Subject: Oxygen concentrator for home patients

We rent breathing equipment to patients through local dealers. Many need oxygen day and night, and delivering cylinders costs us too much. We want our own home oxygen concentrator, a floor unit that makes oxygen from room air, and expect to need 40,000 a year.

It must give 1 to 5 L/min, set by the patient, at 90% oxygen or better, in rooms up to 35 °C. It runs from a 120 V household socket, often an old two-pin one without earth, and may draw 400 W. It stands by the bed, so no more than 50 dB(A) at one metre, and no larger than 750 mm high, 450 wide and 400 deep. It must roll about the house, weigh 25 kg at most, and bear being lifted by one hand at the top or by both sides.

Include a refillable humidifier for at least 250 ml of water. The oxygen outlet must have the standard 9/16-18 male thread, and the cannulas have soft 6 mm push-on connectors.

The patient must be warned by sound if the mains fails, the pressure is wrong or the oxygen gets weak. Patients wash the room-air filter weekly without tools. Dealers must reach the compressor and its inlet filter with nothing more than a coin. The enclosure must be self-extinguishing, and everything under pressure needs a margin of four.

The works cost should stay under 400 dollars, tooling spread over three years.

We assemble ourselves. Between our own shop and regular suppliers we can get sheet metal work, machining, plastic and rubber moulding, casting, stamping, tube and wire work, welding, painting and plating, circuit boards, and the usual catalogue parts.

## Design

**What 5 litres a minute asks for**

Zeolite holds back nitrogen under pressure and releases it when vented, so two beds can take turns. A bought 75 L/min compressor brings 75 × 0.21 = 15.8 L/min of oxygen. The patient takes 5 × 0.9 = 4.5, so 29% has to be recovered and the rest can purge the resting bed.

Three loads size the structure. Pressure is capped by a 3 bar relief valve. The 25 kg limit puts 245 N on the top handle, or 123 N on each side. The compressor, 7 kg, shakes and must not pass that on.

**Standing the beds up**

Each bed is a 76.2 mm aluminium tube, 406.4 long with a 2 mm wall. Between the filter felts lie 330 mm of beads in a 72.2 bore, 1.34 L. Laid across the cabinet, a bed with caps, bottom elbow and top tee is 412 + 27 + 15 = 454 mm, and two 3 mm walls make 460. That breaks the 450 limit. So the beds stand upright at the back, 199 between centres, and a 120 mm fan just fits between them.

A wall in front of them divides the cabinet. The fan draws air through the rear foam and blows it over the cooling coil and compressor, and it leaves through the floor. The wall closes to 0.75 mm round the valve block, so little hot air returns to the fan. Most of the electrics, and the oxygen parts that follow the beds, sit above a shelf, away from the compressor.

**One moulded frame instead of a steel chassis**

A folded steel chassis would be stiffer, but each post, hose hole and screw seat would be another operation or piece. It would also put bare metal round mains wiring that has no earth. At 40,000 a year and 400 dollars, one injection-moulded frame in ABS V0 wins. It has the posts, fan grille, shelf and feet in one shot.

The cabinet is ABS V0 too, mostly 3 mm thick, for insulation and fire. The two side panels are identical, which saves a mould. The carrying bar is part of the control panel. Its rounded front is 32 mm thick, over a pocket about 115 mm wide. Four screws tie that panel to the frame and four more tie the frame to the base, the rear pair under the bar when seen from the side.

Large mouldings scatter in shrinkage: 0.3% of the 290 mm between the frame's pegs is 0.9 mm. The frame and the compressor plate therefore have round holes on the left and 7.2 × 4.8 slots on the right.

**Closing a bed with one rod**

Caps could be screwed or crimped to the tube, but a thin tube takes a thread badly and a crimp can't be reopened. One 1/4-20 stainless rod through the middle clamps both caps. At 3 bar it bears 0.3 × 4,094 mm² = 1,228 N, plus 83 N from the spring that holds the beads still. Over 20.5 mm² of thread that is 64 MPa, before tightening. The tube sees 0.3 × 36.1 / 2 = 5.4 MPa. The caps' O-rings are squeezed from 2.62 to 2.1 mm, 20%.

The tubes are sawn from stock and the caps turned. The pistons that hold the beads are die cast, because they need many holes and ribs.

**Switching the air**

A single rotary valve would save coils, but its sliding faces would wear on zeolite dust. Four solenoid poppets on one aluminium block only lift and close. Each seat is 6.35 mm with 1.6 mm of lift: the gap, π × 6.35 × 1.6 = 32 mm², equals the hole. A fifth valve joins the beds' tops between half cycles to save pressure. A 0.9 mm bleed purges the resting bed.

**Keeping the compressor quiet**

Four springs of 7 N/mm under 7 kg give √(28,000 / 7) / 2π = 10 Hz, well below the roughly 28 Hz of a four-pole motor. Rubber bumpers stop it after 2 mm up or down. An aluminium tube straight to the compressor would be flexed at every stroke, so a braided hose leads to the coil. A resonator on the intake and a muffler on the exhaust deal with the pulses.

**From the beds to the patient**

Check valves lead to a mixing tank, a regulator, an oxygen sensor, a bacterial filter and the flowmeter. The outlet is chromed brass, turned with the 9/16-18 thread. Its neck clamps a copper ring on the elbow behind, so the tightening torque stays in metal. The polypropylene humidifier hangs from it by a wing nut.

**What we buy**

Compressor, solenoid operators, fan, flowmeter, sensor, regulator, switches, casters, hoses and fittings are catalogue parts. Tooling our own would not pay within the cost aim. The circuit board is ours; its control and alarm circuit isn't in the model yet, only the blank and a power module, and must still be designed.

**Putting it together**

1. Build and fill each bed from the bottom cap upwards.
2. Fit casters, cord and the valve block to the base.
3. Equip the frame, lower it over the block and screw it down.
4. Tie in the beds while the compressor bay is empty, then fit the coil.
5. Slide in the compressor on its plate and screw it from below.
6. Fit the equipped control panel, join hoses and wires, and test for leaks.
7. Add the inlet filter, front and back panels, foam, side panels and humidifier.

**Check against the brief**

- *Flow and purity:* to be tested. The flowmeter covers 0 to 5.5 L/min. I estimate 91 to 95% oxygen, but a poor batch of zeolite or hot beds could fall below 90; then the zeolite's grade or amount must change.
- *35 °C rooms:* to be tested. A 74 °C cut-out protects the compressor. Running day and night needs a life test.
- *Supply:* power met on ratings. Compressor, fan and electronics take 300 + 14 + 20 = 334 W of the 400 allowed, and the unit is rated 350. The plug needs no earth, and both its blades are narrow, because the oldest, unpolarised sockets won't take a wide one: met there. Either blade can then be live, so the switch has three poles. Two cut both mains leads and the third cuts the alarm's battery. The insulation is still to be tested.
- *Noise:* to be tested. The panels have no acoustic lining and the ridge joint has no gasket, which saves cost and may let sound out; above 50 dB(A) at one metre, both must be added.
- *Size:* met, 661 high, 400 wide, 342 deep, against 750, 450 and 400.
- *Mass and rolling:* about 20 kg by estimate, to be weighed; four swivel casters, whose rolling over door sills is to be tried.
- *Lifting:* to be tested at four times the weight, as IEC 60601-1 asks of handles: 980 N on the bar and 492 N on each side. Fingers hook under the bar and can't close round it, so a trial must also show that one hand can hold 25 kg there.
- *Humidifier and connections:* met. The jar holds 330 ml to the brim (250 ml stands about 26 mm lower), the outlet is 9/16-18, and the spout tapers from 7.4 to 6.3 mm for the soft connectors.
- *Warnings:* not met yet, as the alarm circuit must still be designed and then tested. A 9 V battery is there to sound the buzzer when mains fails. The low pressure switch acts only at 0.2 bar, so the oxygen sensor must catch smaller faults. Between 0.2 bar and normal the pressure warning is missed: the switch must act just under the tank's lowest normal pressure, to be measured.
- *Filter and access:* met, but only with a dime. The foam pulls out by hand. A dime, 1.35 mm thick, just enters the studs' 1.4 mm slots and frees the side panels, which opens the way to the inlet filter and lets the front panel tilt out. For thicker coins, studs with wider slots must be ordered.
- *Self-extinguishing enclosure:* met by material, ABS V0 for base, panels and frame. Plain foam and acrylic have no such rating, so the filter set into it is foam of UL 94 class HF-1 and the flowmeter is polycarbonate V0.
- *Margin of four:* met by sum for the tie rods. In fully annealed 304 they would have 8 against breaking but only 3.2 against yield, so they are cold-worked 304 with a certified yield of at least 550 MPa. The nuts are tightened 1.8 N·m beyond the drag of their locking patch, which pulls about 1.8 / (0.2 × 0.00635) = 1,417 N, or 69 MPa. Pressure and spring bring 1,228 + 83 = 1,311 N, barely less, and the 0.2 is a guess: the pull must be measured to show that the caps stay seated on the tube. At four times the pressure the rod bears 4 × 1,228 + 83 = 4,995 N, or 244 MPa, still under 550. The bed tubes, of 276 MPa yield, have 276 / 5.4 = 51. The hoses are rated 6 and 8 bar; their burst pressure, the tank and its weld, the caps, blocks, coil, humidifier and the bought valves are to be tested.
- *Cost:* not costed, so the 400 dollars stay open until quotes are added up, with tooling spread over 120,000 units. The shared side panel mould, the one-piece frame, the integral bar and the catalogue parts serve it.

Other trade-offs: the mixing tank is small, about 0.14 L, so some pressure swing may reach the regulator; if it upsets the flow, the tank must grow. The outlet's hole needs an angle head to drill. The compressor can also be fitted the wrong way round, so assembly needs a check there.

The model that follows still has the 0.2 bar pressure switch and lacks the control and alarm circuit, and both hold up its release. Next:

1. Measure the tank pressure and order the low pressure switch to suit.
2. Design the control and alarm circuit and test every warning.
3. Run both lifting tests.

design.py (build123d, millimetres) builds the pieces and their assembly, and ends with product, the parts list, where each made piece names the folder of its shop programs. Its other words: bodies: what moves as one, the first standing still; joins: how the copies of a body hold; joints: a tree, each at 0 in the pose drawn; stops: copies that meet at the end of a range; rolls: how it runs on the floor; cables: drawn only; order: each copy with the way it comes from, and how far; show: about six seconds of the product at work; along: threaded on before the wire is fixed; yearly: how many are made in a year; spec: the ratings, loads, sizes and flows of such a product; turn: leaves its place by turning. Part 1 of 3:

FILE: design.py
"""Home oxygen concentrator, 5 L/min, 120 V."""
from functools import cache
from math import acos, asin, atan2, cos, degrees, hypot, radians, sin, tan

from build123d import *


CUT, KEEP = Mode.SUBTRACT, Mode.INTERSECT
RIGHT, LEFT, BACK, FRONT, UP, DOWN = (1, 0, 0), (-1, 0, 0), (0, 1, 0), (0, -1, 0), (0, 0, 1), (0, 0, -1)
SIDES = (-1, 1)

# Threads: major diameter, pitch
PIPE8, PIPE4 = (9.7, 0.91), (13.2, 1.34)
DISS = (14.3, 1.41)  # 9/16-18 UNF of the size B oxygen outlet
UNC4, UNC38, M22 = (6.35, 1.27), (9.5, 1.59), (22, 1)  # 1/4-20, 3/8-16, M22 x 1
TAP_DRILL = {PIPE8: 8.8, PIPE4: 11.8, DISS: 12.9, M22: 21}
SCREW, SMALL_SCREW, PILOT = 4.2, 3.5, 0.8
PEG, CLEARANCE, SLOT = 4.5, 4.8, 7.2  # between base, frame and compressor plate: peg, hole, length of a slot

# Ultrasonic shear joints: interference a side, depth of the lead-in, and the horn's stroke
BITE, LEAD, SINK = 0.3, 2, 1.5  # the pieces are drawn standing on the joint's step, before that stroke

# Cabinet
WALL, DRAFT, RIB_DRAFT, PLAY = 3, 1, 0.6, 0.3
SEAM_X, SEAM_Z, LIP, LEDGE_Z = 136, 338, 6, 657.2
FOOT_Y, LEAN, SHOULDER, RIDGE, ROOF_R, CORNER_R = 138, 3.5, 588, 666, 700, 27
SIDE_X, SIDE_R, EDGE_R = 196.2, 316, 22
BULGE = [(60, 199), (400, 192), (630, 197), (680, 157)]  # poles of the side's crown: z, x
# Poles of the hand scoop: z, x in the middle, x at the edge
SCOOP = [(50, 200.5, 164), (210, 180, 167), (370, 161, 165), (420, 155, 200), (440, 152, 203), (450, 148, 149), (470, 147, 138), (540, 144, 145)]
SCOOP_Y, BROW, BROW_END, BROW_Y = 140, 513, 478, 95
STUD_X, STUD_Z, ARROW = 144.5, 457, (152.5, 0, 431)
STUD_FLOOR, STUD_PIN, EJECTOR = 2.2, 2.5, (2.6, 14)  # the ejector spring fitted and free
CLIP_T, CLIP_FACE, CAM = 0.6, 2.7, (0.8, 1.3, 4)  # receptacle: strip, half its thickness over all, heights of seat, crest and stop
NAMEPLATE, NAMEPLATE_Z, LABEL_DEPTH, FILM = (258, 36), 312, 0.7, 0.5
FILTER, FILTER_R, FILTER_AT, FILTER_SQUEEZE = (133, 98, 22), 4, (0, 94, 400), 2

# Base
SKIRT_Z, NOTCH_Z, DECK, BASE_TOP = 31, 48, 82, 90
BASE_X, BASE_Y, WAIST_Y, LOBE_X, LOBE_SLOPE = 200.4, 171, 143, (69, 92, 160), 38
CASTER_X, CASTER_Y, CASTER_Z, CASTER_STUD, WHEEL_R, TRAIL = 128, 116, 64, 15.9, 25, 14
WELL, WELL_Y, GLAND_AT = (184, 106), -73, (30, 117)

# Control panel
RECESS_X, RECESS_Z, RECESS_DEPTH, CREASE_Z, SLOPE = 123.5, 351, 8, 504, 44
BAR_R, BAR_Y, BAR_Z = 16, 2, 644.5
NICHE_X, NICHE_Z, NICHE_Y = 59, (358, 566), -20
NOSE_Y, NOSE_Z, POCKET_X, POCKET_Z = -62, 561, 58, 596
OUTLET_HOLE, OUTLET_NECK, OUTLET_SEAL, ELBOW_BLOCK = 13.6, (13.4, 2.25), (13.5, 10, 1), (14.3, 20, 16)
COLUMN_X, STRIP_DEPTH, BREAKER_DEPTH = 93, 1, 7
METER_Z, BREAKER_Z, ROCKER_Z, LAMP_Z, LAMP_WINDOW = 451, 408.5, 373.5, 426, 8.4
METER_HOLE, ROCKER_HOLE, STRIP, UPPER_LABEL, LOWER_LABEL = (22, 36), (34, 25), (41, 116), (47, 143), (48, 121)
FLOW_DEPTH, FLOW_PORTS, FLOW_STUD, BALL_AT, BALL_RISE = 12, (34, 110), 15, 46, 55

# Humidifier
JAR_R, JAR_Z, JAR_WALL, JAR_PITCH, JAR_RIDGE = 33, (384, 503), 1.6, 4, 0.8
JAR_SEAL = (67.8, 61, 1.5, 1.2)  # outside, bore, free and squeezed thickness
STEM_D, STEM_SEAT, NUT_Z, SPOUT_Z, SPOUT_Y, POP_Y = 9, 545, 533, 516.5, -21, 23
STEM_HEAD, DIP_TUBE = NUT_Z + 2.5 - STEM_SEAT, (10, 1.5, 116)  # diameter, wall, length
NECK_Z, SPOUT_D, SPOUT_SEAT = 529, 7.2, 6.5

# Frame and what is screwed to it
FRAME_Y, FRAME_X, FRAME_TOP, SHELF_Z, RIB, FOOT = 14, 130, 588, 324, 4.4, 5
FRAME_BACK = FRAME_Y + WALL
FEET, FOOT_PEGS = ([(s * 145, y) for s in SIDES for y in row] for row in ((-80, BAR_Y), (-52,)))  # the rear screws stand under the carrying bar
ARCH, STUD_BOSS = (-100, 170), FRAME_X + CLIP_FACE - STUD_X  # the cheeks' arch over the front casters: y, z
POSTS = [(s * x, z) for s in SIDES for x, z in ((36, 372), (115, 574))]
FAN, FAN_Z, FAN_DEPTH, FAN_HOLES, GUARD, GUARD_SLOT, GUARD_PITCH = 120, 250, 38, 105, 2, 7, 9
BOARD, BOARD_AT, BOARD_HOLES = (100, 84, 1.6), (0, -4.5, 429), [(s * 44, t * 36) for s in SIDES for t in SIDES]
BOARD_R, BOARD_HOLE, MODULE, MODULE_PINS = 2, 3.8, (52.4, 27.2, 24), [(-17, -14), (-17, -34.8), (28, -34.8), (28, -26.8)]
STANDOFF, FLANGE, WIRE_HOLES = 9, 2.5, {(-60, 368): 18, (60, 368): 18, (-56, 150): 8}
PLUGS = {"J1": (-43, -8, 0, -7.92), "J2": (-22, 36, 2.5, 0), "J3": (12, 36, 2, 0)}  # on the board: pin 1, and the step to the next

# Sieve beds
BED_X, BED_Y, BED_Z, BED_D, BED_L, BED_WALL = 99.5, 58, 122, 76.2, 406.4, 2
BORE, BED_PLAY, LEAD_IN = BED_D - 2 * BED_WALL, 0.5, (0.6, 1.6)  # the lead-in for the O-ring: across, along
CAP_FLANGE, CAP_H, CAP_BOSS, CAP_PORT, ROD_HOLE = 3, 12, 16, 21, 6.6
CORD, GROOVE_D, GROOVE_Z = 2.62, 68, (5, 8.6)
BED_H, ROD_END, ROD_THREAD, ROD_SEAL = BED_L + 2 * CAP_FLANGE, 8.2, 12, 1.2
PISTON_H, PISTON_RIBS, BAFFLE_D, BAFFLE_T, FELT = 14, 7.5, 62.7, 1, 2
BED_SPRING, MOUNT_SPRING = (22.4, 2, 28, 50.8), (22, 2.2, 22, 24.5)  # outside, wire, fitted, free
BED_TIES, TOP_Z, TOP_Y = (165, 510), BED_Z + BED_H + 9, 31
BACK_RIB, BACK_RIB_GAP = (2.2, 305), 1  # the back panel's rib behind each bed: thickness, length; its gap to the tube

# Valve block
BLOCK, VALVE_PITCH, SEAT_Z, SEAT_D, MOAT_Z, ORIFICE, LIFT = (90, 90, 38), 40, 25, 9, 21.5, 6.35, 1.6
GALLERY_Y, GALLERY_Z, FEED_Z, BLOCK_HOLES = 11.5, 20, 10, [(-40, 10), (40, -10)]
FEED_GALLERY, BED_GALLERY, PORT_DEPTH, GUIDE_DEPTH, SCREW_HOLE = (8, 70), (7, 72), 14, 11, 4.5  # galleries: diameter, length; the depths take in the taps' lead
VALVE_CORD, VALVE_NECK, RING_SEAT = 1.78, 19.7, (22.5, 2.5, 0.5)  # O-ring -018 on each guide tube's neck; its seat in the block: diameter, depth, lead-in

# Compressor and air side
PUMP_Y, PLATE, PLATE_T, MOUNTS = -72, (222, 108, 12), 3, (124, 76)
PLATE_HOLES, PLATE_PEGS = ([(s * x, y) for s in SIDES for y in row] for x, row in ((105, (-16, 38)), (100, (10,))))
BUMPER_HOLE, BUMPER_BORE, BUMPER_GAP, SPIGOT_H = 14, 11, 2, 3
PUMP_Z = DECK + PLATE_T + MOUNT_SPRING[2] + 2
HEAD_Z, HEAD_PORT, RELIEF_X, ELBOW_RISE, SOCKET = 161, (84, -20), 52, 20, (12, 24)
TUBE_D, TUBE_WALL, TUBE_R, COIL_Y, COIL_TOP, CLIP_REACH = 9.5, 1, 29, (3, -14), 298, 15
AIR_HOSE, AIR_BARB = (15, 9.5), (10.1, 16)  # outside and bore; diameter and length
RESONATOR_AT, RESONATOR_D, RESONATOR_WALL, RESONATOR_L, RESONATOR_TIE = (-97, -10, 330), 42, 2, 140, 405

# Oxygen side
TEST_BLOCK, TEST_AT, TEST_SWITCH, TEST_HOLES = (64, 25, 32), (95, -25, 370), 14, [(s * 26, 27) for s in SIDES]
TEST_GALLERIES, TEST_DEPTH = ((5, 22), (6, 50)), 9.5  # upright and across
NIPPLE, TANK_R, TANK_H, REGULATOR_DROP = 6, 30, 80, 26
HOSE, SUCTION, HOSE_R = (8, 5), (17, 12.5), 15  # outside and bore; bend radius
BARB, BARB_D, BARB_BORE, SUCTION_BARB = 10, 5.6, 3.6, 13.2
MALE = {PIPE8: 7, PIPE4: 9}  # how far a fitting is screwed in


def slope_of(angle):
    return tan(radians(angle))


def half_depth(z):
    return FOOT_Y - (z - BASE_TOP) * slope_of(LEAN)


def facing(at, way, across=None):
    """A place whose z points along way."""
    return Plane(at, across or (BACK if abs(Vector(way).X) > 0.99 else RIGHT), way).location


def on_face(x, z, depth=RECESS_DEPTH):
    """A place on the control panel's upright face."""
    return Location((x, depth - half_depth(z), z), (90 - LEAN, 0, 0))


def on_slope(x, along):
    """A place on the control panel's sloping face, measured up from the crease."""
    return Location((x, RECESS_DEPTH - half_depth(CREASE_Z), CREASE_Z), (SLOPE, 0, 0)) * Pos(0, along)


def spot(place, *point):
    return tuple((place * Pos(*point)).position)


# Small parts on the frame's wall: place, and distance from the middle to each screw
FITTED = {
    "terminals": (facing((0, FRAME_BACK, 345), BACK), 36),
    "holder": (facing((-23, FRAME_BACK, 497), BACK), 33),
    "buzzer": (facing((38, FRAME_BACK, 497), BACK), 17),
    "equaliser": (facing((0, FRAME_BACK, TOP_Z), BACK, UP), 19),
    "capacitor": (facing((-92, FRAME_Y - STANDOFF, 245), FRONT), 28),
    "cut-out": (facing((92, FRAME_Y - STANDOFF, 245), FRONT), 13),
    "sensor": (facing((-10, 3, TEST_AT[2] - REGULATOR_DROP), FRONT), 56),
}
COIL_CLIP = facing((-12, COIL_Y[1] + TUBE_D / 2 + CLIP_T, COIL_TOP + CLIP_REACH), FRONT)
UPPER_SEAT, LOWER_SEAT, NAME_SEAT = on_slope(COLUMN_X, 82), on_face(COLUMN_X + 1, LAMP_Z), on_face(0, NAMEPLATE_Z, 0)
EARS = [place * Pos(s * ear, 0) for place, ear in FITTED.values() for s in SIDES]
FAN_SCREWS = [(s * FAN_HOLES / 2, FAN_Z - s * FAN_HOLES / 2) for s in SIDES]
CASTERS = [Location((s * CASTER_X, t * CASTER_Y, 0), (0, 0, 90 + 90 * s)) for s in SIDES for t in SIDES]


def turned(*points):
    """A round body from its half section (r, z)."""
    with BuildPart() as body:
        with BuildSketch(Plane.XZ):
            Polygon(*points, align=None)
        revolve(axis=Axis.Z)
    return body.part


def rod(d, z0, z1, draft=0, bore=0):
    """A cylinder or tube that narrows from z0 to z1."""
    return turned((bore / 2, z0), (d / 2, z0), (d / 2 - abs(z1 - z0) * slope_of(draft), z1), (bore / 2, z1))


def pad(width, height, radius, z0, z1, draft=0):
    """A block with round corners that narrows from z0 to z1."""
    with BuildPart() as block:
        with BuildSketch():
            RectangleRounded(width, height, radius) if radius else Rectangle(width, height)
        extrude(amount=abs(z1 - z0), taper=draft)
    return Location((0, 0, z0), (180 * (z1 < z0), 0, 0)) * block.part


def hexagon(flats, z0, z1):
    with BuildPart() as bar:
        with BuildSketch(Plane.XY.offset(z0)):
            RegularPolygon(flats / 2, 6, major_radius=False)
        extrude(amount=z1 - z0)
    return bar.part


def prism(plane, points, length, radius=0):
    """An outline drawn out to both sides of a plane."""
    with BuildPart() as bar:
        with BuildSketch(plane) as outline:
            Polygon(*points, align=None)
            if radius:
                fillet(outline.vertices(), radius)
        extrude(amount=length / 2, both=True)
    return bar.part


def both_sides(*points):
    """A symmetric outline from its right half."""
    return [*points, *((-x, y) for x, y in points[::-1] if x)]


def unit(*solids, less=()):
    """A bought part, from plain solids and its holes."""
    with BuildPart() as part:
        add(solids)
        for hole in less:
            add(hole, mode=CUT)
    return part.part


def tapped(thread, depth):
    """A threaded hole down from z = 0, with its tap drill running on."""
    core = TAP_DRILL[thread] / 2
    end = depth + 3 * thread[1]
    return turned((0, 0), (thread[0] / 2, 0), (thread[0] / 2, -depth), (core, -depth), (core, -end), (0, -end - core * slope_of(20)))


def clearance(x, y, z0, z1):
    """A hole for a peg or screw; on the right it is a slot, which takes up the scatter of two mouldings' shrinkage."""
    with BuildPart() as hole:
        with BuildSketch(Pos(x, y, z0)):
            SlotOverall(SLOT, CLEARANCE) if x > 0 else Circle(CLEARANCE / 2)
        extrude(amount=z1 - z0)
    return hole.part


def pipe(points, size, radius):
    """A tube or hose through its corner points."""
    with BuildPart() as tube:
        with BuildLine() as path:
            FilletPolyline(*points, radius=radius) if len(points) > 2 else Line(*points)
        with BuildSketch(Plane(points[0], z_dir=Vector(points[1]) - points[0])):
            Circle(size[0] / 2)
            Circle(size[1] / 2, mode=CUT)
        sweep(path=path.wire())
    return tube.part


# ---------------------------------------------------------------- cabinet

@cache
def gable(inset):
    """The cabinet's outline seen from the side."""
    with BuildSketch(Plane.YZ) as outline:
        with BuildLine():
            y = half_depth(SHOULDER)
            Polyline((-y, SHOULDER), (-half_depth(NOTCH_Z), NOTCH_Z), (half_depth(NOTCH_Z), NOTCH_Z), (y, SHOULDER))
            RadiusArc((y, SHOULDER), (0, RIDGE), -ROOF_R)
            RadiusArc((0, RIDGE), (-y, SHOULDER), -ROOF_R)
        make_face()
        if inset:
            offset(amount=-inset, kind=Kind.INTERSECTION)
        fillet(outline.vertices().sort_by(Axis.Y)[2:], CORNER_R - inset)
    return outline.sketch


def cabinet(inset, half_width):
    """The gable drawn out across the cabinet; its ends have draft toward front and back."""
    with BuildPart() as body:
        extrude(gable(inset), amount=half_width + 1, both=True)
        narrow = half_width - BASE_Y * slope_of(RIB_DRAFT)
        add(prism(Plane.XY, both_sides((narrow, -BASE_Y), (half_width, 0), (narrow, BASE_Y)), 3 * RIDGE), mode=KEEP)
    return body.part


@cache
def room():
    """What lies inside the front, control and back panels and their lips."""
    return cabinet(WALL, SEAM_X - WALL) + cabinet(2 * WALL + PLAY, BASE_X)


def skin(side, z0, z1):
    """A stretch of the cabinet's front (-1) or back (1), with lips that go under the side panels."""
    with BuildPart() as shell:
        add([cabinet(0, SEAM_X), cabinet(WALL + PLAY, SEAM_X + LIP)])
        add(room(), mode=CUT)
        add(prism(Plane.YZ, [(0, z0), (side * BASE_Y, z0), (side * BASE_Y, z1), (0, z1)], 2 * BASE_X), mode=KEEP)
    return shell.part


def ridge_lap(inset, half_width, y0, y1):
    """A strip under the ridge, where the back panel lies on the control panel"""
    return cabinet(inset, half_width) & prism(Plane.YZ, [(y0, LEDGE_Z - 0.2), (y1, LEDGE_Z + 0.1), (y1 - 0.1, RIDGE), (y0, RIDGE)], 2 * BASE_X)


def crowned(poles, half_width, inset, reach):
    """A body behind or before a smooth face whose level sections are arcs."""
    net = [[(edge - inset, -half_width, z), (2 * middle - edge - inset, 0, z), (edge - inset, half_width, z)] for z, middle, edge in poles]
    return Solid.extrude(Face.make_bezier_surface(net), (reach, 0, 0))


@cache
def side_form(inset):
    """The side panel's outer body, or with inset the room in it."""
    with BuildPart() as scoop:
        with BuildSketch(Plane.YZ.offset(BASE_X + 10)) as mouth:
            with BuildLine():
                Polyline(both_sides((BROW_Y, BROW_END), (SCOOP_Y - 4, 250), (SCOOP_Y - 4, 66)))
                ThreePointArc((BROW_Y, BROW_END), (0, BROW), (-BROW_Y, BROW_END))
            make_face()
            if inset:
                offset(amount=inset, kind=Kind.INTERSECTION)
            fillet(mouth.vertices().sort_by(Axis.Y)[-2:], EDGE_R + inset)
        extrude(amount=SEAM_X - BASE_X - 10, taper=3)
        add(crowned(SCOOP, SCOOP_Y, 1.1 * inset, 90), mode=KEEP)
    with BuildPart() as form:
        extrude(Pos(SEAM_X) * gable(inset), BASE_X - SEAM_X, dir=RIGHT, taper=1.5)
        add(crowned([(z, x, x - 150**2 / 2 / SIDE_R) for z, x in BULGE], 150, inset, -90), mode=KEEP)
        crown = max(form.faces().sort_by(SortBy.AREA)[-2:], key=lambda face: face.center().X)
        fillet(crown.edges().filter_by(lambda edge: edge.center().Z > DECK), EDGE_R - inset)
        add(scoop.part, mode=CUT)
    return form.part


def under_side():
    """What lies below the side panel's drafted bottom edge."""
    return prism(Plane.XZ, [(0, 0), (2 * SIDE_X, 0), (2 * SIDE_X, DECK - 1.98), (0, DECK + 2)], 4 * BASE_Y)


def keyhole(z0, z1, draft=0):
    """The way in for a quarter-turn stud and its cross pin."""
    more = 2 * abs(z1 - z0) * slope_of(draft)
    return rod(6.4 + more, z0, z1, draft) + pad(12 + more, 3.6 + more, 1, z0, z1, draft)


def make_side_panel():
    with BuildPart() as panel:
        add(side_form(0))
        add([side_form(WALL), under_side()], mode=CUT)
        with Locations(facing((STUD_X, 0, STUD_Z), RIGHT)):
            add([rod(20, 2.5, -STUD_FLOOR, DRAFT), rod(17.6, 0, STUD_BOSS, DRAFT)])  # the boss bears on the receptacle and takes in the ejected pin
            add([rod(16, 9, 0, DRAFT), keyhole(0, -STUD_FLOOR, RIB_DRAFT), rod(13.2, STUD_BOSS, -STUD_FLOOR, RIB_DRAFT)], mode=CUT)
        with BuildSketch(Location(ARROW, (0, 82, 0))):
            RegularPolygon(10, 3, rotation=180)
        extrude(amount=LABEL_DEPTH + 0.2, both=True, mode=CUT)
    return panel.part


@cache
def recess(grow):
    """The hollow in the control panel: face, bottle niche and hand pocket, round the nose and the bar."""
    with BuildPart() as hollow:
        with BuildSketch(Plane.YZ) as profile:
            foot, crease, top = (spot(place, 0, 0)[1:] for place in (on_face(0, RECESS_Z), on_slope(0, 0), on_slope(0, 200)))
            Polygon((-BASE_Y, RECESS_Z - 3), foot, crease, top, (top[0], 700), (-BASE_Y, 700), align=None)
            fillet(profile.vertices().sort_by(Axis.Y)[2], 14)
            if grow:
                offset(amount=grow, kind=Kind.INTERSECTION)
        extrude(amount=SEAM_X, both=True)
        add(prism(Plane.XY, both_sides((RECESS_X + grow + 1, -180), (RECESS_X + grow - 3, 60)), 3 * RIDGE), mode=KEEP)
        with BuildPart() as niche:
            with Locations(facing((0, -120, sum(NICHE_Z) / 2), BACK)):
                add(pad(2 * (NICHE_X + grow) + 1, NICHE_Z[1] - NICHE_Z[0] + 2 * grow + 2, 18 + grow, 0, 120 + NICHE_Y + grow, 2))
            fillet(niche.faces().sort_by(Axis.Y)[-1].edges(), 10 + grow)
        with BuildPart(mode=CUT):  # nose
            for z, tip, flare in ((NOSE_Z + grow, 15, 30), (POCKET_Z + 4, 10, 8)):
                with BuildSketch(Plane((0, NOSE_Y, z), RIGHT, (0, slope_of(DRAFT), 1))):
                    with BuildLine():
                        r = tip - 1.1 * grow
                        x, y = r * cos(radians(flare)), -r * sin(radians(flare))
                        ThreePointArc((-x, y), (0, -r), (x, y))
                        Polyline((x, y), (x + 70 * slope_of(flare), y + 70), (-x - 70 * slope_of(flare), y + 70), (-x, y))
                    make_face()
            loft()
        with BuildPart():  # hand pocket
            for y, narrow in ((-100, -2), (38 + grow, 2)):
                with BuildSketch(Plane.XZ.offset(-y)), Locations((0, POCKET_Z - grow + (y + 10) * slope_of(8))):
                    RectangleRounded(2 * (POCKET_X + grow - narrow), 80, 14 + grow, align=(Align.CENTER, Align.MIN))
            loft()
        with BuildSketch(Plane.YZ):  # carrying bar
            with BuildLine():
                start = degrees(acos(-BAR_Y / (BAR_R - grow)))
                arc = CenterArc((BAR_Y, BAR_Z), BAR_R - grow, start, 268.5 - start)
                Polyline(arc @ 1, arc @ 1 + (80, -80 * slope_of(1.5)), (80, 720), (0, 720), arc @ 0)
            make_face()
        extrude(amount=SEAM_X, both=True, mode=CUT)
        with Locations(on_face(-COLUMN_X, BREAKER_Z)):  # breaker's pocket
            add(pad(22 + 2.2 * grow, 32 + 2.2 * grow, 0, 1, -BREAKER_DEPTH - grow, 22))
        with BuildPart():  # flowmeter's trough
            for depth, narrow in ((-1, 0), (FLOW_DEPTH + grow, 0.5)):
                with BuildSketch(on_slope(-COLUMN_X, 64 + depth / slope_of(SLOPE)) * Pos(0, 0, -depth)):
                    Rectangle(22 + 2 * (grow - narrow), 110 + 2.9 * (grow - narrow))
            loft()
    return hollow.part

def make_control_panel(drilled=True):
    with BuildPart() as panel:
        add([skin(-1, SEAM_Z, 700), recess(WALL) & cabinet(WALL / 2, SEAM_X), ridge_lap(WALL / 2 + PLAY, SEAM_X - WALL - PLAY, -9, LIP)])
        with Locations(on_face(0, SEAM_Z, WALL)):  # tongue behind the front panel, which tilts away from it
            add([Pos(0, -1.4) * pad(263, 7.2, 0, -PLAY, -2.1), Pos(0, 1.2) * pad(263, 2, 0, 1, -1)])
        with Locations([facing((s * (ELBOW_BLOCK[0] / 2 + 1.1), NOSE_Y - 9.5, NOSE_Z + 2 * WALL), BACK) for s in SIDES]):  # ribs that keep the outlet's elbow from turning
            add(pad(2, 9, 0, 0, 23, RIB_DRAFT))
        for x, z in POSTS:  # screw bosses
            depth = -NICHE_Y - 2 if z < CREASE_Z else 27
            with Locations(facing((x, 0, z), FRONT)):
                add(rod(9.8, depth + 10, 0, RIB_DRAFT))
                if z > CREASE_Z:  # a web takes the carrying load up to the sloping wall
                    add(Pos(0, 15) * pad(2.4, 30, 0, depth + 2, 0.5, RIB_DRAFT))
                add(rod(PILOT * SCREW + 0.1, 0, depth, 0.55), mode=CUT)
        with Locations([facing(BOARD_AT, BACK) * Pos(x, y) for x, y in BOARD_HOLES]):  # the board's standoffs
            add(rod(7.8, -16, 0, RIB_DRAFT))
            add(rod(PILOT * SMALL_SCREW + 0.1, 0, -12.5, 0.55), mode=CUT)
        add(recess(0), mode=CUT)
        add([LOWER_SEAT * pad(*(v + 1 for v in LOWER_LABEL), 1, 1, -LABEL_DEPTH), on_face(-COLUMN_X, 415) * pad(*STRIP, 1, 1, -STRIP_DEPTH)], mode=CUT)
        with BuildSketch(UPPER_SEAT * Pos(0, -1, 0.5)):
            RectangleRounded(UPPER_LABEL[0] + 1, UPPER_LABEL[1] + 2, 1)
        extrude(amount=(LABEL_DEPTH + 0.5) / sin(radians(SLOPE)), dir=BACK, mode=CUT)
        with BuildSketch(Plane.XZ.offset(-NICHE_Y + 60)):
            for z, hole in ((METER_Z, METER_HOLE), (ROCKER_Z, ROCKER_HOLE)):
                with Locations((-COLUMN_X, z)):
                    Rectangle(hole[0] + 0.2, hole[1] + 0.5)
            with Locations((-COLUMN_X, BREAKER_Z - 0.5)):
                Circle(5)
            with Locations((COLUMN_X + 1, LAMP_Z)):
                Circle(3)
        extrude(amount=40, mode=CUT)
        with BuildSketch(*(facing(spot(on_slope(-COLUMN_X, along), 0, 0, -FLOW_DEPTH - WALL / 2), BACK) for along in FLOW_PORTS)):
            SlotOverall(DISS[0] + 0.7, 12.6)
        extrude(amount=9, both=True, mode=CUT)
        if drilled:
            add(Pos(0, NOSE_Y, NOSE_Z) * rod(OUTLET_HOLE, -1, 5), mode=CUT)
    return panel.part


def make_front_panel():
    with BuildPart() as panel:
        with Locations([facing((s * (FRAME_X - 2.5), -FOOT_Y, (DECK + ARCH[1]) / 2 + 2), BACK) for s in SIDES]):  # ribs that shut the cheeks' arches
            add(pad(2, ARCH[1] - DECK + 3, 0, 0, FOOT_Y + ARCH[0] + 3, RIB_DRAFT))
        add(cabinet(WALL / 2, SEAM_X), mode=KEEP)
        add(skin(-1, DECK, SEAM_Z - 2 * PLAY))
        add(NAME_SEAT * pad(*(v + 1 for v in NAMEPLATE), 1, 1, -LABEL_DEPTH), mode=CUT)
    return panel.part


def label(size, lamp=False):
    with BuildPart() as film:
        with BuildSketch():
            RectangleRounded(*size, 1)
            if lamp:
                Circle(LAMP_WINDOW / 2, mode=CUT)
        extrude(amount=FILM)
    return film.part


def make_upper_label():
    return label(UPPER_LABEL)


def make_lower_label():
    return label(LOWER_LABEL, lamp=True)


def make_nameplate():
    return label(NAMEPLATE)


def filter_pocket(grow):
    width, height = (size - FILTER_SQUEEZE + 1.6 + 2 * grow for size in FILTER[:2])
    return facing(FILTER_AT, BACK) * pad(width, height, FILTER_R + grow, 36, -grow, 1.5)


def make_back_panel():
    with BuildPart() as panel:
        with Locations([facing((s * BED_X, FOOT_Y, sum(BED_TIES) / 2), FRONT) for s in SIDES]):  # ribs that meet the beds between their ties, so that a push doesn't open the seams
            add(pad(*BACK_RIB, 0, 0, FOOT_Y - BED_Y - BED_D / 2 - BACK_RIB_GAP, RIB_DRAFT))
        add(cabinet(WALL / 2, SEAM_X), mode=KEEP)
        add([skin(1, DECK, 700), filter_pocket(WALL) & cabinet(WALL / 2, SEAM_X)])
        with Locations([Rot(0, 0, 180) * on_face(s * 45, 220, WALL / 2) for s in SIDES]):  # ribs
            add(pad(2, 240, 0, 0, -8, DRAFT))
        add([filter_pocket(0), ridge_lap(WALL / 2, SEAM_X - WALL, -1, LIP + PLAY)], mode=CUT)
        with BuildSketch(Plane(FILTER_AT, RIGHT, FRONT)), GridLocations(62, 11.5, 2, 8):
            SlotOverall(58, 9)
        extrude(amount=WALL + 1, mode=CUT)
    return panel.part


def make_intake_filter():
    with BuildPart() as foam:
        add(pad(*FILTER[:2], FILTER_R, 0, FILTER[2]))
    return foam.part


def footprint(grow):
    """The cabinet's outline on the deck."""
    with BuildSketch() as outline:
        y = half_depth(DECK) + PLAY
        x = SIDE_X - y**2 / 2 / SIDE_R
        with BuildLine():
            for s in SIDES:
                ThreePointArc((s * x, -y), (s * (SIDE_X + PLAY), 0), (s * x, y))
                Line((-x, s * y), (x, s * y))
        make_face()
        fillet(outline.vertices(), 14)
        offset(amount=grow)
    return outline.sketch


@cache
def base_form(inset):
    """The base's outer body, or with inset the room under it."""
    with BuildPart() as form:
        with BuildSketch(Plane.XY.offset(SKIRT_Z)) as plan:
            with BuildLine():
                Polyline(both_sides((LOBE_X[2], BASE_Y), (LOBE_X[1], BASE_Y), (LOBE_X[0], WAIST_Y)))
                mirror(about=Plane.XZ)
                for s in SIDES:
                    ThreePointArc((s * LOBE_X[2], BASE_Y), (s * BASE_X, 0), (s * LOBE_X[2], -BASE_Y))
            make_face()
            fillet(plan.vertices().filter_by(lambda v: abs(v.X) > LOBE_X[1] + 1), 24)
            fillet(plan.vertices().filter_by(lambda v: abs(v.X) < LOBE_X[1] + 1), 20)
            if inset:
                offset(amount=-inset)
        extrude(amount=BASE_TOP, taper=1.5)
        spread = 1.4 + (BASE_TOP - inset / cos(radians(LOBE_SLOPE))) / slope_of(LOBE_SLOPE)  # the top slopes away from the cabinet
        extrude(footprint(spread), BASE_TOP - inset, taper=90 - LOBE_SLOPE, mode=KEEP)
        extrude(Pos(0, 0, DECK - inset + 20) * footprint(0.6 * inset + 0.4), 20, dir=DOWN, taper=DRAFT, mode=CUT)
        if inset:
            add(pad(3 * BASE_X, 2 * FOOT_Y - 9, 0, BASE_TOP, DECK - inset, 3), mode=CUT)
        with Locations((0, WELL_Y)):
            add(pad(WELL[0] + 2 * inset, WELL[1] + 2 * inset, 8 + inset, DECK + 1, CASTER_Z - inset, 2), mode=CUT)
        with Locations(CASTERS):
            add(rod(26 + 2 * inset, DECK + 1, CASTER_Z + WALL - inset, 2), mode=CUT)
    return form.part


def notches():
    """The arches in the skirt between the lobes."""
    return [prism(Plane.XZ, both_sides((125, 0), (64, NOTCH_Z)), 4 * BASE_Y, 8), prism(Plane.YZ, both_sides((106, -1), (60, NOTCH_Z + 0.5)), 4 * BASE_X, 8)]


def make_base():
    with BuildPart() as ribs:
        with Locations((0, 22), (0, 90)):
            add(pad(2 * BASE_X, 2.6, 0, DECK - 1, CASTER_Z + 2, DRAFT))
        with Locations([(s * 64, 63) for s in SIDES]):
            add(pad(2.6, 162, 0, DECK - 1, CASTER_Z + 2, DRAFT))
        with Locations(CASTERS):  # brace each caster's cup
            add([pad(2.6, 2 * CASTER_Y + 1, 0, DECK - 1, CASTER_Z + 2, DRAFT), Pos(-10, 0) * pad(84, 2.6, 0, DECK - 1, CASTER_Z + 2, DRAFT)])
        add(base_form(WALL / 2), mode=KEEP)
    with BuildPart() as base:
        add(base_form(0))
        for hollow in (base_form(WALL), *notches()):
            add(hollow, mode=CUT)
        add(ribs.part)
        with Locations([(0, s * (half_depth(BASE_TOP) - WALL - 1.6)) for s in SIDES]):  # inner walls of the panels' groove
            add(pad(200, 2.6, 0, DECK, BASE_TOP, DRAFT))
        with Locations([Location((s * 182.2, t * 72, 0), (0, 0, 90 + s * t * 12.7)) for s in SIDES for t in SIDES]):
            add(pad(30, 2.6, 0, DECK, BASE_TOP, DRAFT))
        with Locations([(s * BED_X, BED_Y + t * 28) for s in SIDES for t in SIDES]):  # rests of the beds
            add(pad(44, 3.2, 0, DECK, BED_Z, RIB_DRAFT))
        with Locations(*FOOT_PEGS, *((x, PUMP_Y + y) for x, y in PLATE_PEGS)):  # pegs that place the frame and the compressor plate
            add(rod(PEG, DECK, DECK + 3, 3))
        add([clearance(x, PUMP_Y + y, DECK - WALL, DECK) for x, y in PLATE_HOLES], mode=CUT)  # the plate is screwed on from below
        with Locations(*FEET, *((x, BED_Y + y) for x, y in BLOCK_HOLES)):  # screw bosses
            add(rod(9.6, DECK - 1, DECK - 15, DRAFT))
            add(rod(PILOT * SCREW + 0.1, DECK, DECK - 15, 0.55), mode=CUT)
        with Locations(CASTERS):
            add(rod(10, CASTER_Z - 1, DECK), mode=CUT)
        for s in SIDES:  # room for the panels' gate marks
            add([Pos(s * (SIDE_X - 1.4), 0) * pad(3, 10, 0, DECK, DECK - 0.5), Pos(0, s * (half_depth(DECK) - 2)) * pad(12, 3, 0, DECK, DECK - 0.5)], mode=CUT)
        with Locations(GLAND_AT):
            add(rod(16.4, DECK - 5, DECK), mode=CUT)
        with Locations((0, WELL_Y)), GridLocations(12.5, 49, 7, 2):  # vents
            add(pad(9, 45, 3, CASTER_Z + 1, CASTER_Z - WALL - 1, DRAFT), mode=CUT)
        with Locations([(s * 46, WELL_Y) for s in SIDES]):  # walls that keep fingers from the compressor's bolts
            add(pad(2.4, WELL[1] + 1.5, 0, CASTER_Z, DECK, DRAFT))
    return base.part


def fan_slots():
    """The openings of a finger guard: rings, crossed by two spokes."""
    with BuildSketch() as slots:
        for radius in range(FAN // 2 - 3, 25, -GUARD_PITCH):
            Circle(radius)
            Circle(radius - GUARD_SLOT, mode=CUT)
        for angle in (45, 135):
            Rectangle(FAN, 4, rotation=angle, mode=CUT)
    return slots.sketch


def make_frame():
    reach = FRAME_BACK + half_depth(SHELF_Z) - WALL - PLAY
    with BuildPart() as frame:
        with Locations([facing((s * FRAME_X, FRAME_BACK, SHELF_Z), FRONT) for s in SIDES]):  # cheeks: they meet the front panel, so the hot air leaves by the base
            add(pad(RIB, RIDGE, 0, 0, FRAME_BACK + FOOT_Y, RIB_DRAFT))
        with Locations([facing((s * (FRAME_X + 11), FRAME_BACK, DECK), FRONT) for s in SIDES]):  # feet, turned outward for the driver
            add(pad(24, 2 * FOOT, 0, 0, 112, RIB_DRAFT))
        with Locations([facing((s * (FRAME_X + 3.5), FRAME_BACK, STUD_Z + 11), FRONT) for s in SIDES]):  # ledges over the side panels' bosses, for lifting by the scoops
            add(pad(7, WALL, 0, 0, 32, RIB_DRAFT))
        front = [(WALL + 1 - half_depth(z), z) for z in (ARCH[1], SHELF_Z)]
        side_view = [(FRAME_BACK, DECK), (ARCH[0], DECK), (ARCH[0], ARCH[1] - 20), *front, (-60, SHELF_Z + 3), (-16, SHELF_Z + 60), (-16, FRAME_TOP - 2), (FRAME_BACK, FRAME_TOP)]
        add(prism(Plane.YZ, side_view, 2 * BASE_X), mode=KEEP)
        with BuildSketch(Plane.XZ.offset(-FRAME_BACK)), Locations((0, SHELF_Z)):  # shelf
            Rectangle(2 * FRAME_X + 1, RIB)
        extrude(amount=reach, taper=RIB_DRAFT)
        add(prism(Plane.XZ.offset(-FRAME_Y - WALL / 2), both_sides((FRAME_X, DECK), (FRAME_X, FRAME_TOP - 1)), WALL))
        with BuildSketch(Plane.XZ.offset(-FRAME_BACK)):  # openings for fan, valve block, board, hose, wires and ties
            add(Pos(0, FAN_Z) * fan_slots())
            with Locations((0, DECK)):  # close round the block, so that no hot air comes back to the fan
                RectangleRounded(BLOCK[0] + 1.5, 2 * BLOCK[2] + 1.5, 1)
            with Locations((0, BOARD_AT[2])):
                RectangleRounded(BOARD[0] + 8, BOARD[1] + 4, 4)
            for at, d in {(TEST_AT[0], 563): 18, **WIRE_HOLES}.items():
                with Locations(at):
                    Circle(d / 2)
            with Locations([(s * BED_X + t * 22.3, z) for s in SIDES for t in SIDES for z in BED_TIES] + [(RESONATOR_AT[0] + t * 14.3, RESONATOR_TIE) for t in SIDES]):
                Rectangle(4.6, 6)
        extrude(amount=WALL, mode=CUT)
        with Locations([facing((s * BED_X, FRAME_BACK, z), BACK) for s in SIDES for z in BED_TIES]):  # pads for the beds
            add(pad(3, 30, 0, 0, BED_Y - BED_D / 2 - FRAME_BACK, 3))
        add(facing((0, FRAME_BACK, SHELF_Z), BACK) * rod(5, 0, BED_Y - BED_D / 2 - FRAME_BACK, 2))  # stub of the sprue
        with Locations([facing((x, FRAME_Y, z), FRONT) for x, z in POSTS]):  # posts for the control panel
            add(rod(15.4, 0, FRAME_Y, DRAFT))
            add([rod(9.8, -WALL, FRAME_Y - WALL, DRAFT), rod(4.6, 0, FRAME_Y)], mode=CUT)
        test_posts = [(TEST_AT[0] + x, TEST_AT[2] + z, FRAME_Y - TEST_AT[1] - TEST_BLOCK[1] / 2, SCREW) for x, z in TEST_HOLES]
        ear_posts = [(x, z, max(STANDOFF, FRAME_Y - y), SMALL_SCREW) for x, y, z in (ear.position for ear in (*EARS, COIL_CLIP))]
        for x, z, height, screw in test_posts + ear_posts + [(x, z, 10, SCREW) for x, z in FAN_SCREWS]:
            with Locations(facing((x, FRAME_Y, z), FRONT)):
                add(rod(2.2 * screw, 0, height, RIB_DRAFT))
                add(rod(PILOT * screw + 0.1, height, -WALL, 0.55), mode=CUT)
        add(frame_pins(), mode=CUT)
    return frame.part


def frame_pins():
    """The frame's holes across its draw: feet, shelf, and the two receptacles."""
    upright = [clearance(x, y, DECK - 1, DECK + FOOT + 1) for x, y in FEET + FOOT_PEGS] + [Pos(*RESONATOR_AT[:2], SHELF_Z) * rod(22, -3, 3)]
    return upright + [facing((s * FRAME_X, 0, STUD_Z), (s, 0, 0)) * rod(13, 4, -4, DRAFT) for s in SIDES]


# ---------------------------------------------------------------- sieve beds

def make_bed_tube():
    with BuildPart() as tube:
        across, along = LEAD_IN
        half = [(BORE / 2, along), (BORE / 2 + across, 0), (BED_D / 2, 0)]
        add(turned(*half, *((r, BED_L - z) for r, z in half[::-1])))
    return tube.part


SPIGOT = (BORE - BED_PLAY) / 2
CAP_SECTION = [(BED_D / 2, 0), (BED_D / 2, CAP_FLANGE), (SPIGOT, CAP_FLANGE), (SPIGOT, CAP_H - 1), (SPIGOT - 0.45, CAP_H), (9, CAP_H), (9, CAP_BOSS)]


def cap(port):
    with BuildPart() as part:
        add(turned((ROD_HOLE / 2, 0), *CAP_SECTION, (ROD_HOLE / 2, CAP_BOSS)))
        add(rod(BED_D, *GROOVE_Z, bore=GROOVE_D), mode=CUT)
        with Locations((CAP_PORT, 0)):
            Hole(port[0] / 2)
    return part.part


def make_bottom_cap():
    return cap(PIPE4)


def make_top_cap():
    return cap(PIPE8)


def make_tie_rod():
    with BuildPart() as bar:
        add(rod(UNC4[0], -ROD_END, BED_H + ROD_END))
        chamfer(bar.edges().filter_by(GeomType.CIRCLE), 0.5)
    return bar.part


def make_piston():
    r = SPIGOT
    with BuildPart() as piston:
        add(turned((ROD_HOLE / 2, 0), (r, 0), (r - 0.2, PISTON_RIBS), (r - 2, PISTON_RIBS), (r - 2.4, 2.5), (6.4, 2.5), (5.9, PISTON_H), (ROD_HOLE / 2 + 0.4, PISTON_H)))
        with PolarLocations(19.5, 6, 30):
            add(pad(29, 2.4, 0, 2, PISTON_RIBS, 4))
        for radius, count in ((13, 1), (20.5, 2), (28.5, 3)):
            with Locations([Rot(0, 0, 60 * k + (i - (count - 1) / 2) * 48 / count) * Pos(radius, 0) for k in range(6) for i in range(count)]):
                add(rod(4, 3, -1, 6), mode=CUT)
    return piston.part


def make_baffle():
    with BuildPart() as disc:
        add(rod(BAFFLE_D, 0, BAFFLE_T, bore=ROD_HOLE))
    return disc.part


def make_filter_disc():
    with BuildPart() as disc:
        add(rod(BORE, 0, FELT, bore=UNC4[0]))
    return disc.part


def spring(outside, wire, fitted, free):
    with BuildPart() as coil:
        add(rod(outside, 0, fitted, bore=outside - 2 * wire))
    return coil.part


def make_bed_spring():
    return spring(*BED_SPRING)


# ---------------------------------------------------------------- air side

VALVES = [Pos(s * VALVE_PITCH / 2, t * VALVE_PITCH / 2, BLOCK[2]) for s in SIDES for t in SIDES]  # feed A, feed B, waste A, waste B
FEED_PORTS = [facing((s * VALVE_PITCH / 2, -BLOCK[1] / 2, FEED_Z), FRONT, UP) for s in SIDES]  # feed, exhaust
BED_PORTS = [facing((s * BLOCK[0] / 2, s * GALLERY_Y, GALLERY_Z), (s, 0, 0)) for s in SIDES]


def gallery(d, depth):
    return turned((0, 0), (d / 2, 0), (d / 2, -depth), (0, -depth - d / 2 * slope_of(20)))


def make_valve_block():
    with BuildPart() as block:
        add(pad(*BLOCK[:2], 0, 0, BLOCK[2]))
        with Locations(VALVES):
            chamber, seat, moat = TAP_DRILL[M22] / 2, SEAT_Z - BLOCK[2], MOAT_Z - BLOCK[2]
            add(turned((0, 0), (M22[0] / 2, 0), (M22[0] / 2, -GUIDE_DEPTH), (chamber, -GUIDE_DEPTH), (chamber, moat), (SEAT_D / 2, moat), (SEAT_D / 2, seat), (0, seat)), mode=CUT)
            add(gallery(ORIFICE, BLOCK[2] - FEED_Z), mode=CUT)
            d, depth, lead_in = RING_SEAT
            add(turned((0, 0), (d / 2 + lead_in, 0), (d / 2, -lead_in), (d / 2, -depth), (0, -depth)), mode=CUT)
        with Locations(FEED_PORTS):
            add([tapped(PIPE4, PORT_DEPTH), gallery(*FEED_GALLERY)], mode=CUT)
        with Locations(BED_PORTS):
            add([tapped(PIPE4, PORT_DEPTH), gallery(*BED_GALLERY)], mode=CUT)
        with Locations(BLOCK_HOLES):
            Hole(SCREW_HOLE / 2)
    return block.part

def make_compressor_plate():
    with BuildPart() as plate:
        length, depth, height = PLATE
        add(pad(length, depth, 6, 0, height, DRAFT))
        add(pad(length - 6, depth - 6, 3, height + 1, PLATE_T, DRAFT), mode=CUT)
        with GridLocations(90, 0, 2, 1):
            add(pad(2, depth - 4, 0, PLATE_T, height, DRAFT))
        add(pad(length - 4, 2, 0, PLATE_T, height, DRAFT))
        with GridLocations(*MOUNTS, 2, 2):  # spigots in the springs
            add(rod(MOUNT_SPRING[0] - 2 * MOUNT_SPRING[1] - 0.4, PLATE_T, PLATE_T + SPIGOT_H))
            Hole(BUMPER_HOLE / 2)
        with Locations(PLATE_HOLES):  # screw bosses
            add(rod(9.6, PLATE_T, height, DRAFT))
            add(rod(0.85 * SCREW, height, 0, 0.55), mode=CUT)
        with BuildSketch(), GridLocations(14, 52, 6, 2):
            SlotOverall(42, 10, rotation=90)
        extrude(amount=PLATE_T, mode=CUT)
        add([clearance(x, y, 0, PLATE_T) for x, y in PLATE_PEGS], mode=CUT)
    return plate.part


def make_spring_cup():
    r = MOUNT_SPRING[0] / 2 - MOUNT_SPRING[1] - 0.2
    with BuildPart() as cup:
        add(turned((4.2, 0), (12, 0), (12, -2), (r, -2), (r, -2 - SPIGOT_H), (r - 2.4, -2 - SPIGOT_H), (r - 2.5, -2), (4.2, -2)))
    return cup.part


def make_bumper():
    """Stands in a spring, round its bolt: stops the cup from above, the bolt's head from below and its shank from the side."""
    r, bore, waist = BUMPER_HOLE / 2, BUMPER_BORE / 2, PLATE_T + SPIGOT_H
    top = PLATE_T + MOUNT_SPRING[2] - SPIGOT_H - BUMPER_GAP
    with BuildPart() as bush:
        add(turned((bore, -3), (10, -3), (10, 0), (r, 0), (r, waist), (r + 0.8, waist), (r + 0.8, top - 0.6), (r + 0.2, top), (bore, top)))
    return bush.part


def make_mount_spring():
    return spring(*MOUNT_SPRING)


PUMP = Pos(0, PUMP_Y, PUMP_Z)
MANIFOLD = Pos(0, BED_Y, DECK)
SUCTION_AIM = degrees(atan2(RESONATOR_AT[1] - PUMP_Y - HEAD_PORT[1], RESONATOR_AT[0] + HEAD_PORT[0]))
HEAD_PORTS = [PUMP * Location((s * HEAD_PORT[0], HEAD_PORT[1], HEAD_Z), (0, 0, aim)) for s, aim in zip(SIDES, (SUCTION_AIM, 90))]  # intake, delivery
COIL_START, COIL_END = spot(MANIFOLD * FEED_PORTS[0], SOCKET[0], 0, ELBOW_RISE), (8, COIL_Y[1], COIL_TOP)
COIL = [COIL_START, (*COIL_START[:2], 140), (-48, COIL_Y[0], 195), (-48, COIL_Y[0], 290), (48, COIL_Y[0], 290), (48, -5, 200), (-48, COIL_Y[1], 200), (-48, *COIL_END[1:]), COIL_END]


def make_heat_exchanger():
    return pipe(COIL, (TUBE_D, TUBE_D - 2 * TUBE_WALL), TUBE_R)


def make_resonator_tube():
    with BuildPart() as tube:
        add(rod(RESONATOR_D, 0, RESONATOR_L, bore=RESONATOR_D - 2 * RESONATOR_WALL))
    return tube.part


def make_resonator_cap():
    r, nipple = RESONATOR_D / 2, SUCTION_BARB / 2 - 0.1
    with BuildPart() as part:
        add(turned((4.5, -24), (nipple, -24), (nipple + 0.25, -3), (r + 2.7, -3), (r + 3, 14), (r + 0.2, 14), (r + 0.03, 0), (4.8, 0)))
    return part.part


# ---------------------------------------------------------------- oxygen side

TEST_PORTS = [facing((0, 0, TEST_BLOCK[2]), UP), facing((0, 0, 0), DOWN)]
SWITCH_PORTS = [facing((s * TEST_SWITCH, -TEST_BLOCK[1] / 2, TEST_BLOCK[2] / 2), FRONT) for s in SIDES]
PLUG_PORT = facing((TEST_BLOCK[0] / 2, 0, TEST_BLOCK[2] / 2), RIGHT)


def make_test_block():
    with BuildPart() as block:
        add(pad(*TEST_BLOCK[:2], 0, 0, TEST_BLOCK[2]))
        with Locations(*TEST_PORTS, *SWITCH_PORTS, PLUG_PORT):
            add(tapped(PIPE8, TEST_DEPTH), mode=CUT)
        with Locations(TEST_PORTS[0]):
            add(gallery(*TEST_GALLERIES[0]), mode=CUT)
        with Locations(PLUG_PORT):
            add(gallery(*TEST_GALLERIES[1]), mode=CUT)
        with Locations([facing((x, 0, z), FRONT) for x, z in TEST_HOLES]):
            Hole(SCREW_HOLE / 2)
    return block.part


def shear_mouth(r, z):
    """The half section of a shear joint's lead-in and step, on a bore of that radius whose mouth is at z."""
    return [(r + BITE + 0.05, z), (r + BITE + 0.02, z - LEAD), (r, z - LEAD)]


def shear_plug(r, z, pilot):
    """The half section of what is welded into that mouth: the pilot, and the collar that stands on the step."""
    return [(r - 0.1, z - LEAD - pilot), (r - 0.03, z - LEAD), (r + BITE - 0.03, z - LEAD), (r + BITE, z + SINK)]


def tank_insert():
    return unit(rod(12, 0, 10), hexagon(13, 2, 8), less=[rod(PIPE8[0], 0, 10)])


def make_tank():
    with BuildPart() as tank:
        add(turned((6, 0), (9.8, 0), (10, 10.5), (TANK_R - 1, 21), (TANK_R, TANK_H), *shear_mouth(TANK_R - WALL, TANK_H), (TANK_R - WALL - 1, 23), (PIPE8[0] / 2 + 0.1, 12), (PIPE8[0] / 2, 10), (6, 10)))
        add(tank_insert(), mode=CUT)
    return tank.part


def make_tank_lid():
    r, barb, tip, land = TANK_R - WALL, BARB_D / 2, 15 + BARB, SINK + 2.5  # the horn bears on the flat land
    nipple = [(barb + 0.1, 14), (barb, tip - 3.2), (barb + 0.2, tip - 3), (barb - 0.3, tip), (1.3, tip)]
    with BuildPart() as lid:
        add(turned((r - 2.2, -LEAD - 2), *shear_plug(r, 0, 2), (TANK_R, SINK), (TANK_R - 0.1, land), (r - 2, land), *nipple, (1.5, 11), (r - 2.3, 1)))
    return lid.part


OUTLET_HEX, OUTLET_BORE, OUTLET_CONE, RELIEF = 16, 4.5, 9, 2.5
OUTLET_AT = NOSE_Z - OUTLET_HEX / 2 * slope_of(DRAFT)  # the hexagon bears on the nose's drafted floor
OUTLET_Z = (8.5 + WALL, 0, -5, STEM_SEAT - OUTLET_AT)  # top, shoulder, under the hexagon, seat


def make_outlet():
    """Its neck passes through the nose and squeezes a copper ring on the elbow, so that the 8 Nm of its G1/8 thread rest on metal alone."""
    top, shoulder, under, seat = OUTLET_Z
    with BuildPart() as adapter:
        add([hexagon(OUTLET_HEX, under, shoulder), rod(OUTLET_NECK[0], shoulder, OUTLET_NECK[1])])
        for (d, pitch), root, end, way in ((PIPE8, OUTLET_NECK[1], top, 1), (DISS, under, seat, -1)):
            core = d / 2 - 0.75 * pitch
            add(turned((0, root), (core, root), (core, root + way * RELIEF), (d / 2, root + way * RELIEF), (d / 2, end - way * 0.75 * pitch), (core, end), (0, end)))
        Hole(OUTLET_BORE / 2)
        add(turned((0, seat), (OUTLET_CONE / 2, seat), (0, seat + OUTLET_CONE / 2)), mode=CUT)  # the seat of the stem's nose
    return adapter.part


def ridge(radius, height, z):
    """One turn of a bottle thread on that radius."""
    with BuildPart() as thread:
        with BuildLine() as path:
            Helix(JAR_PITCH, JAR_PITCH * 0.96, radius, center=(0, 0, z))
        with BuildSketch(Plane.XZ):
            Polygon((radius - height / 3, z - 1.2), (radius + height, z - 0.4), (radius + height, z + 0.4), (radius - height / 3, z + 1.2), align=None)
        sweep(path=path.wire(), is_frenet=True)
    return thread.part


def make_jar():
    (foot, top), rim = JAR_Z, JAR_Z[1] - JAR_SEAL[3]
    with BuildPart() as jar:
        with BuildSketch(Plane.XZ) as section:
            Polygon((0, foot), (JAR_R - 3, foot), (JAR_R, top - 15), (JAR_R, rim), (JAR_R - JAR_WALL + 0.2, rim),
                    (JAR_R - JAR_WALL, top - 15), (JAR_R - 3 - JAR_WALL, foot + JAR_WALL), (0, foot + JAR_WALL), align=None)
            fillet(section.vertices().filter_by(lambda v: v.X > 1 and v.Y < foot + 1), 6)
            fillet(section.vertices().filter_by(lambda v: JAR_R - 5 < v.X < JAR_R - 4), 6 - JAR_WALL)
        revolve(axis=Axis.Z)
        add(ridge(JAR_R, JAR_RIDGE, top - 8))
    return jar.part


def make_jar_seal():
    with BuildPart() as seal:
        add(rod(JAR_SEAL[0], 0, JAR_SEAL[2], bore=JAR_SEAL[1]))
    return seal.part


SPOUT = facing((0, SPOUT_Y - 7 - SPOUT_SEAT, SPOUT_Z), FRONT)


def spout_hood(inset):
    """The hump on the humidifier's lid from which the spout starts."""
    with BuildPart() as hump:
        with Locations((0, SPOUT_Y)):
            add(pad(14 - 2 * inset, 18 - 2 * inset, 0, JAR_Z[1] + 2 - inset, SPOUT_Z + 6 - inset, DRAFT))
        fillet(hump.edges().filter_by(lambda edge: edge.center().Y > SPOUT_Y - 1 and edge.center().Z > JAR_Z[1] + 3), 6.2 - inset)
    return hump.part


def lid_room():
    """What lies under the humidifier's lid."""
    top, r = JAR_Z[1], JAR_R + JAR_RIDGE + 0.15
    with BuildPart() as hollow:
        add(turned((0, top - 20), (r + 0.4, top - 20), (r, top), (JAR_R - 3, top), (JAR_R - 3.5, top + 2.5), (6, top + 14.5), (0, top + 14.5)))
        add(spout_hood(2))
        with Locations((0, POP_Y)):
            add(rod(10, top, top + 19, DRAFT))
    return hollow.part


def make_humidifier_lid():
    top = JAR_Z[1]
    with BuildPart() as lid:
        add(turned((0, top - 14), (36.5, top - 14), (36.5, top - 12), (36, top - 12), (35.8, top + 1.2), (35, top + 2),
                   (31.5, top + 2), (31, top + 4), (6.6, top + 16.5), (6.4, NECK_Z), (0, NECK_Z)))
        add(spout_hood(0))
        with Locations((0, POP_Y)):
            add(rod(15, top + 3, top + 21, DRAFT))
            add(rod(6, top, top + 22), mode=CUT)
        with Locations(SPOUT):
            add(rod(11, 1 - SPOUT_SEAT, 0, DRAFT))
            add(turned((0, 0), *shear_mouth(SPOUT_D / 2, 0), (SPOUT_D / 2 - 0.07, -SPOUT_SEAT - 1), (0, -SPOUT_SEAT - 1)), mode=CUT)
        add(lid_room(), mode=CUT)
        add(turned((0, NECK_Z), *shear_mouth(STEM_D / 2 - BITE, NECK_Z), (STEM_D / 2 - BITE - 0.15, top + 12), (0, top + 12)), mode=CUT)
        add(ridge(JAR_R + JAR_RIDGE + 0.3, -JAR_RIDGE - 0.15, top - 9.35))
    return lid.part


def make_spout():  # takes a cannula's 6 mm push-on connector; a piece of its own, so that the lid strips off its core
    with BuildPart() as spout:
        add(turned((1.8, -LEAD - 3), *shear_plug(SPOUT_D / 2, 0, 3), (5.4, SINK), (5.35, SINK + 1.5), (3.7, SINK + 1.5), (3.15, 14), (2, 14)))
    return spout.part


def make_wing_nut():
    with BuildPart() as nut:
        add(rod(18.6, 19, 0, DRAFT))
        add(prism(Plane.XZ, both_sides((8, 4), (15, 12), (15.2, 19)), 3) & pad(40, 3, 0, 19, 0, RIB_DRAFT))
        add([rod(DISS[0], 10, 19), rod(TAP_DRILL[DISS], 10, 2.5, RIB_DRAFT), rod(STEM_D + 0.4, 0, 3)], mode=CUT)
    return nut.part


def make_stem():
    r, head, cone = STEM_D / 2, STEM_HEAD, OUTLET_CONE / 2
    barb = [(3.7, -31), (3.6, -37), (3.8, -37.2), (3.3, -42)]
    with BuildPart() as stem:
        add(turned((2.1, 1.6), (cone - 1.6, 1.6), (cone + 0.6, -0.6), (5.6, -0.6), (5.8, head), (r + 0.05, head), *shear_plug(r - BITE, NECK_Z - STEM_SEAT, 7)[::-1], *barb, (1.6, -42)))
    return stem.part


def make_dip_tube():
    with BuildPart() as tube:
        add(rod(DIP_TUBE[0], 0, DIP_TUBE[2], bore=DIP_TUBE[0] - 2 * DIP_TUBE[1]))
    return tube.part


def make_board():
    with BuildPart() as board:
        add(pad(*BOARD[:2], BOARD_R, 0, BOARD[2]))
        with Locations(BOARD_HOLES):
            Hole(BOARD_HOLE / 2)
        with Locations(MODULE_PINS):
            Hole(0.7)
    return board.part



ARM = Rot(0, 90, 0)  # turns z to x
UNDERSIDE = Location((0, 0, 12), (90, 0, 0))  # the capacitor's tabs point down, clear of the compressor


def tapping_screw(d, length):
    head = turned((0, -length), (0.1 * d, -length), (d / 2, 0.8 * d - length), (d / 2, 0), (0.95 * d, 0), (0.95 * d, 0.48 * d), (0.62 * d, 0.83 * d), (0, 0.83 * d))
    return unit(head, less=[Rot(0, 0, a) * pad(d, 0.2 * d, 0, 0.4 * d, d) for a in (0, 90)])
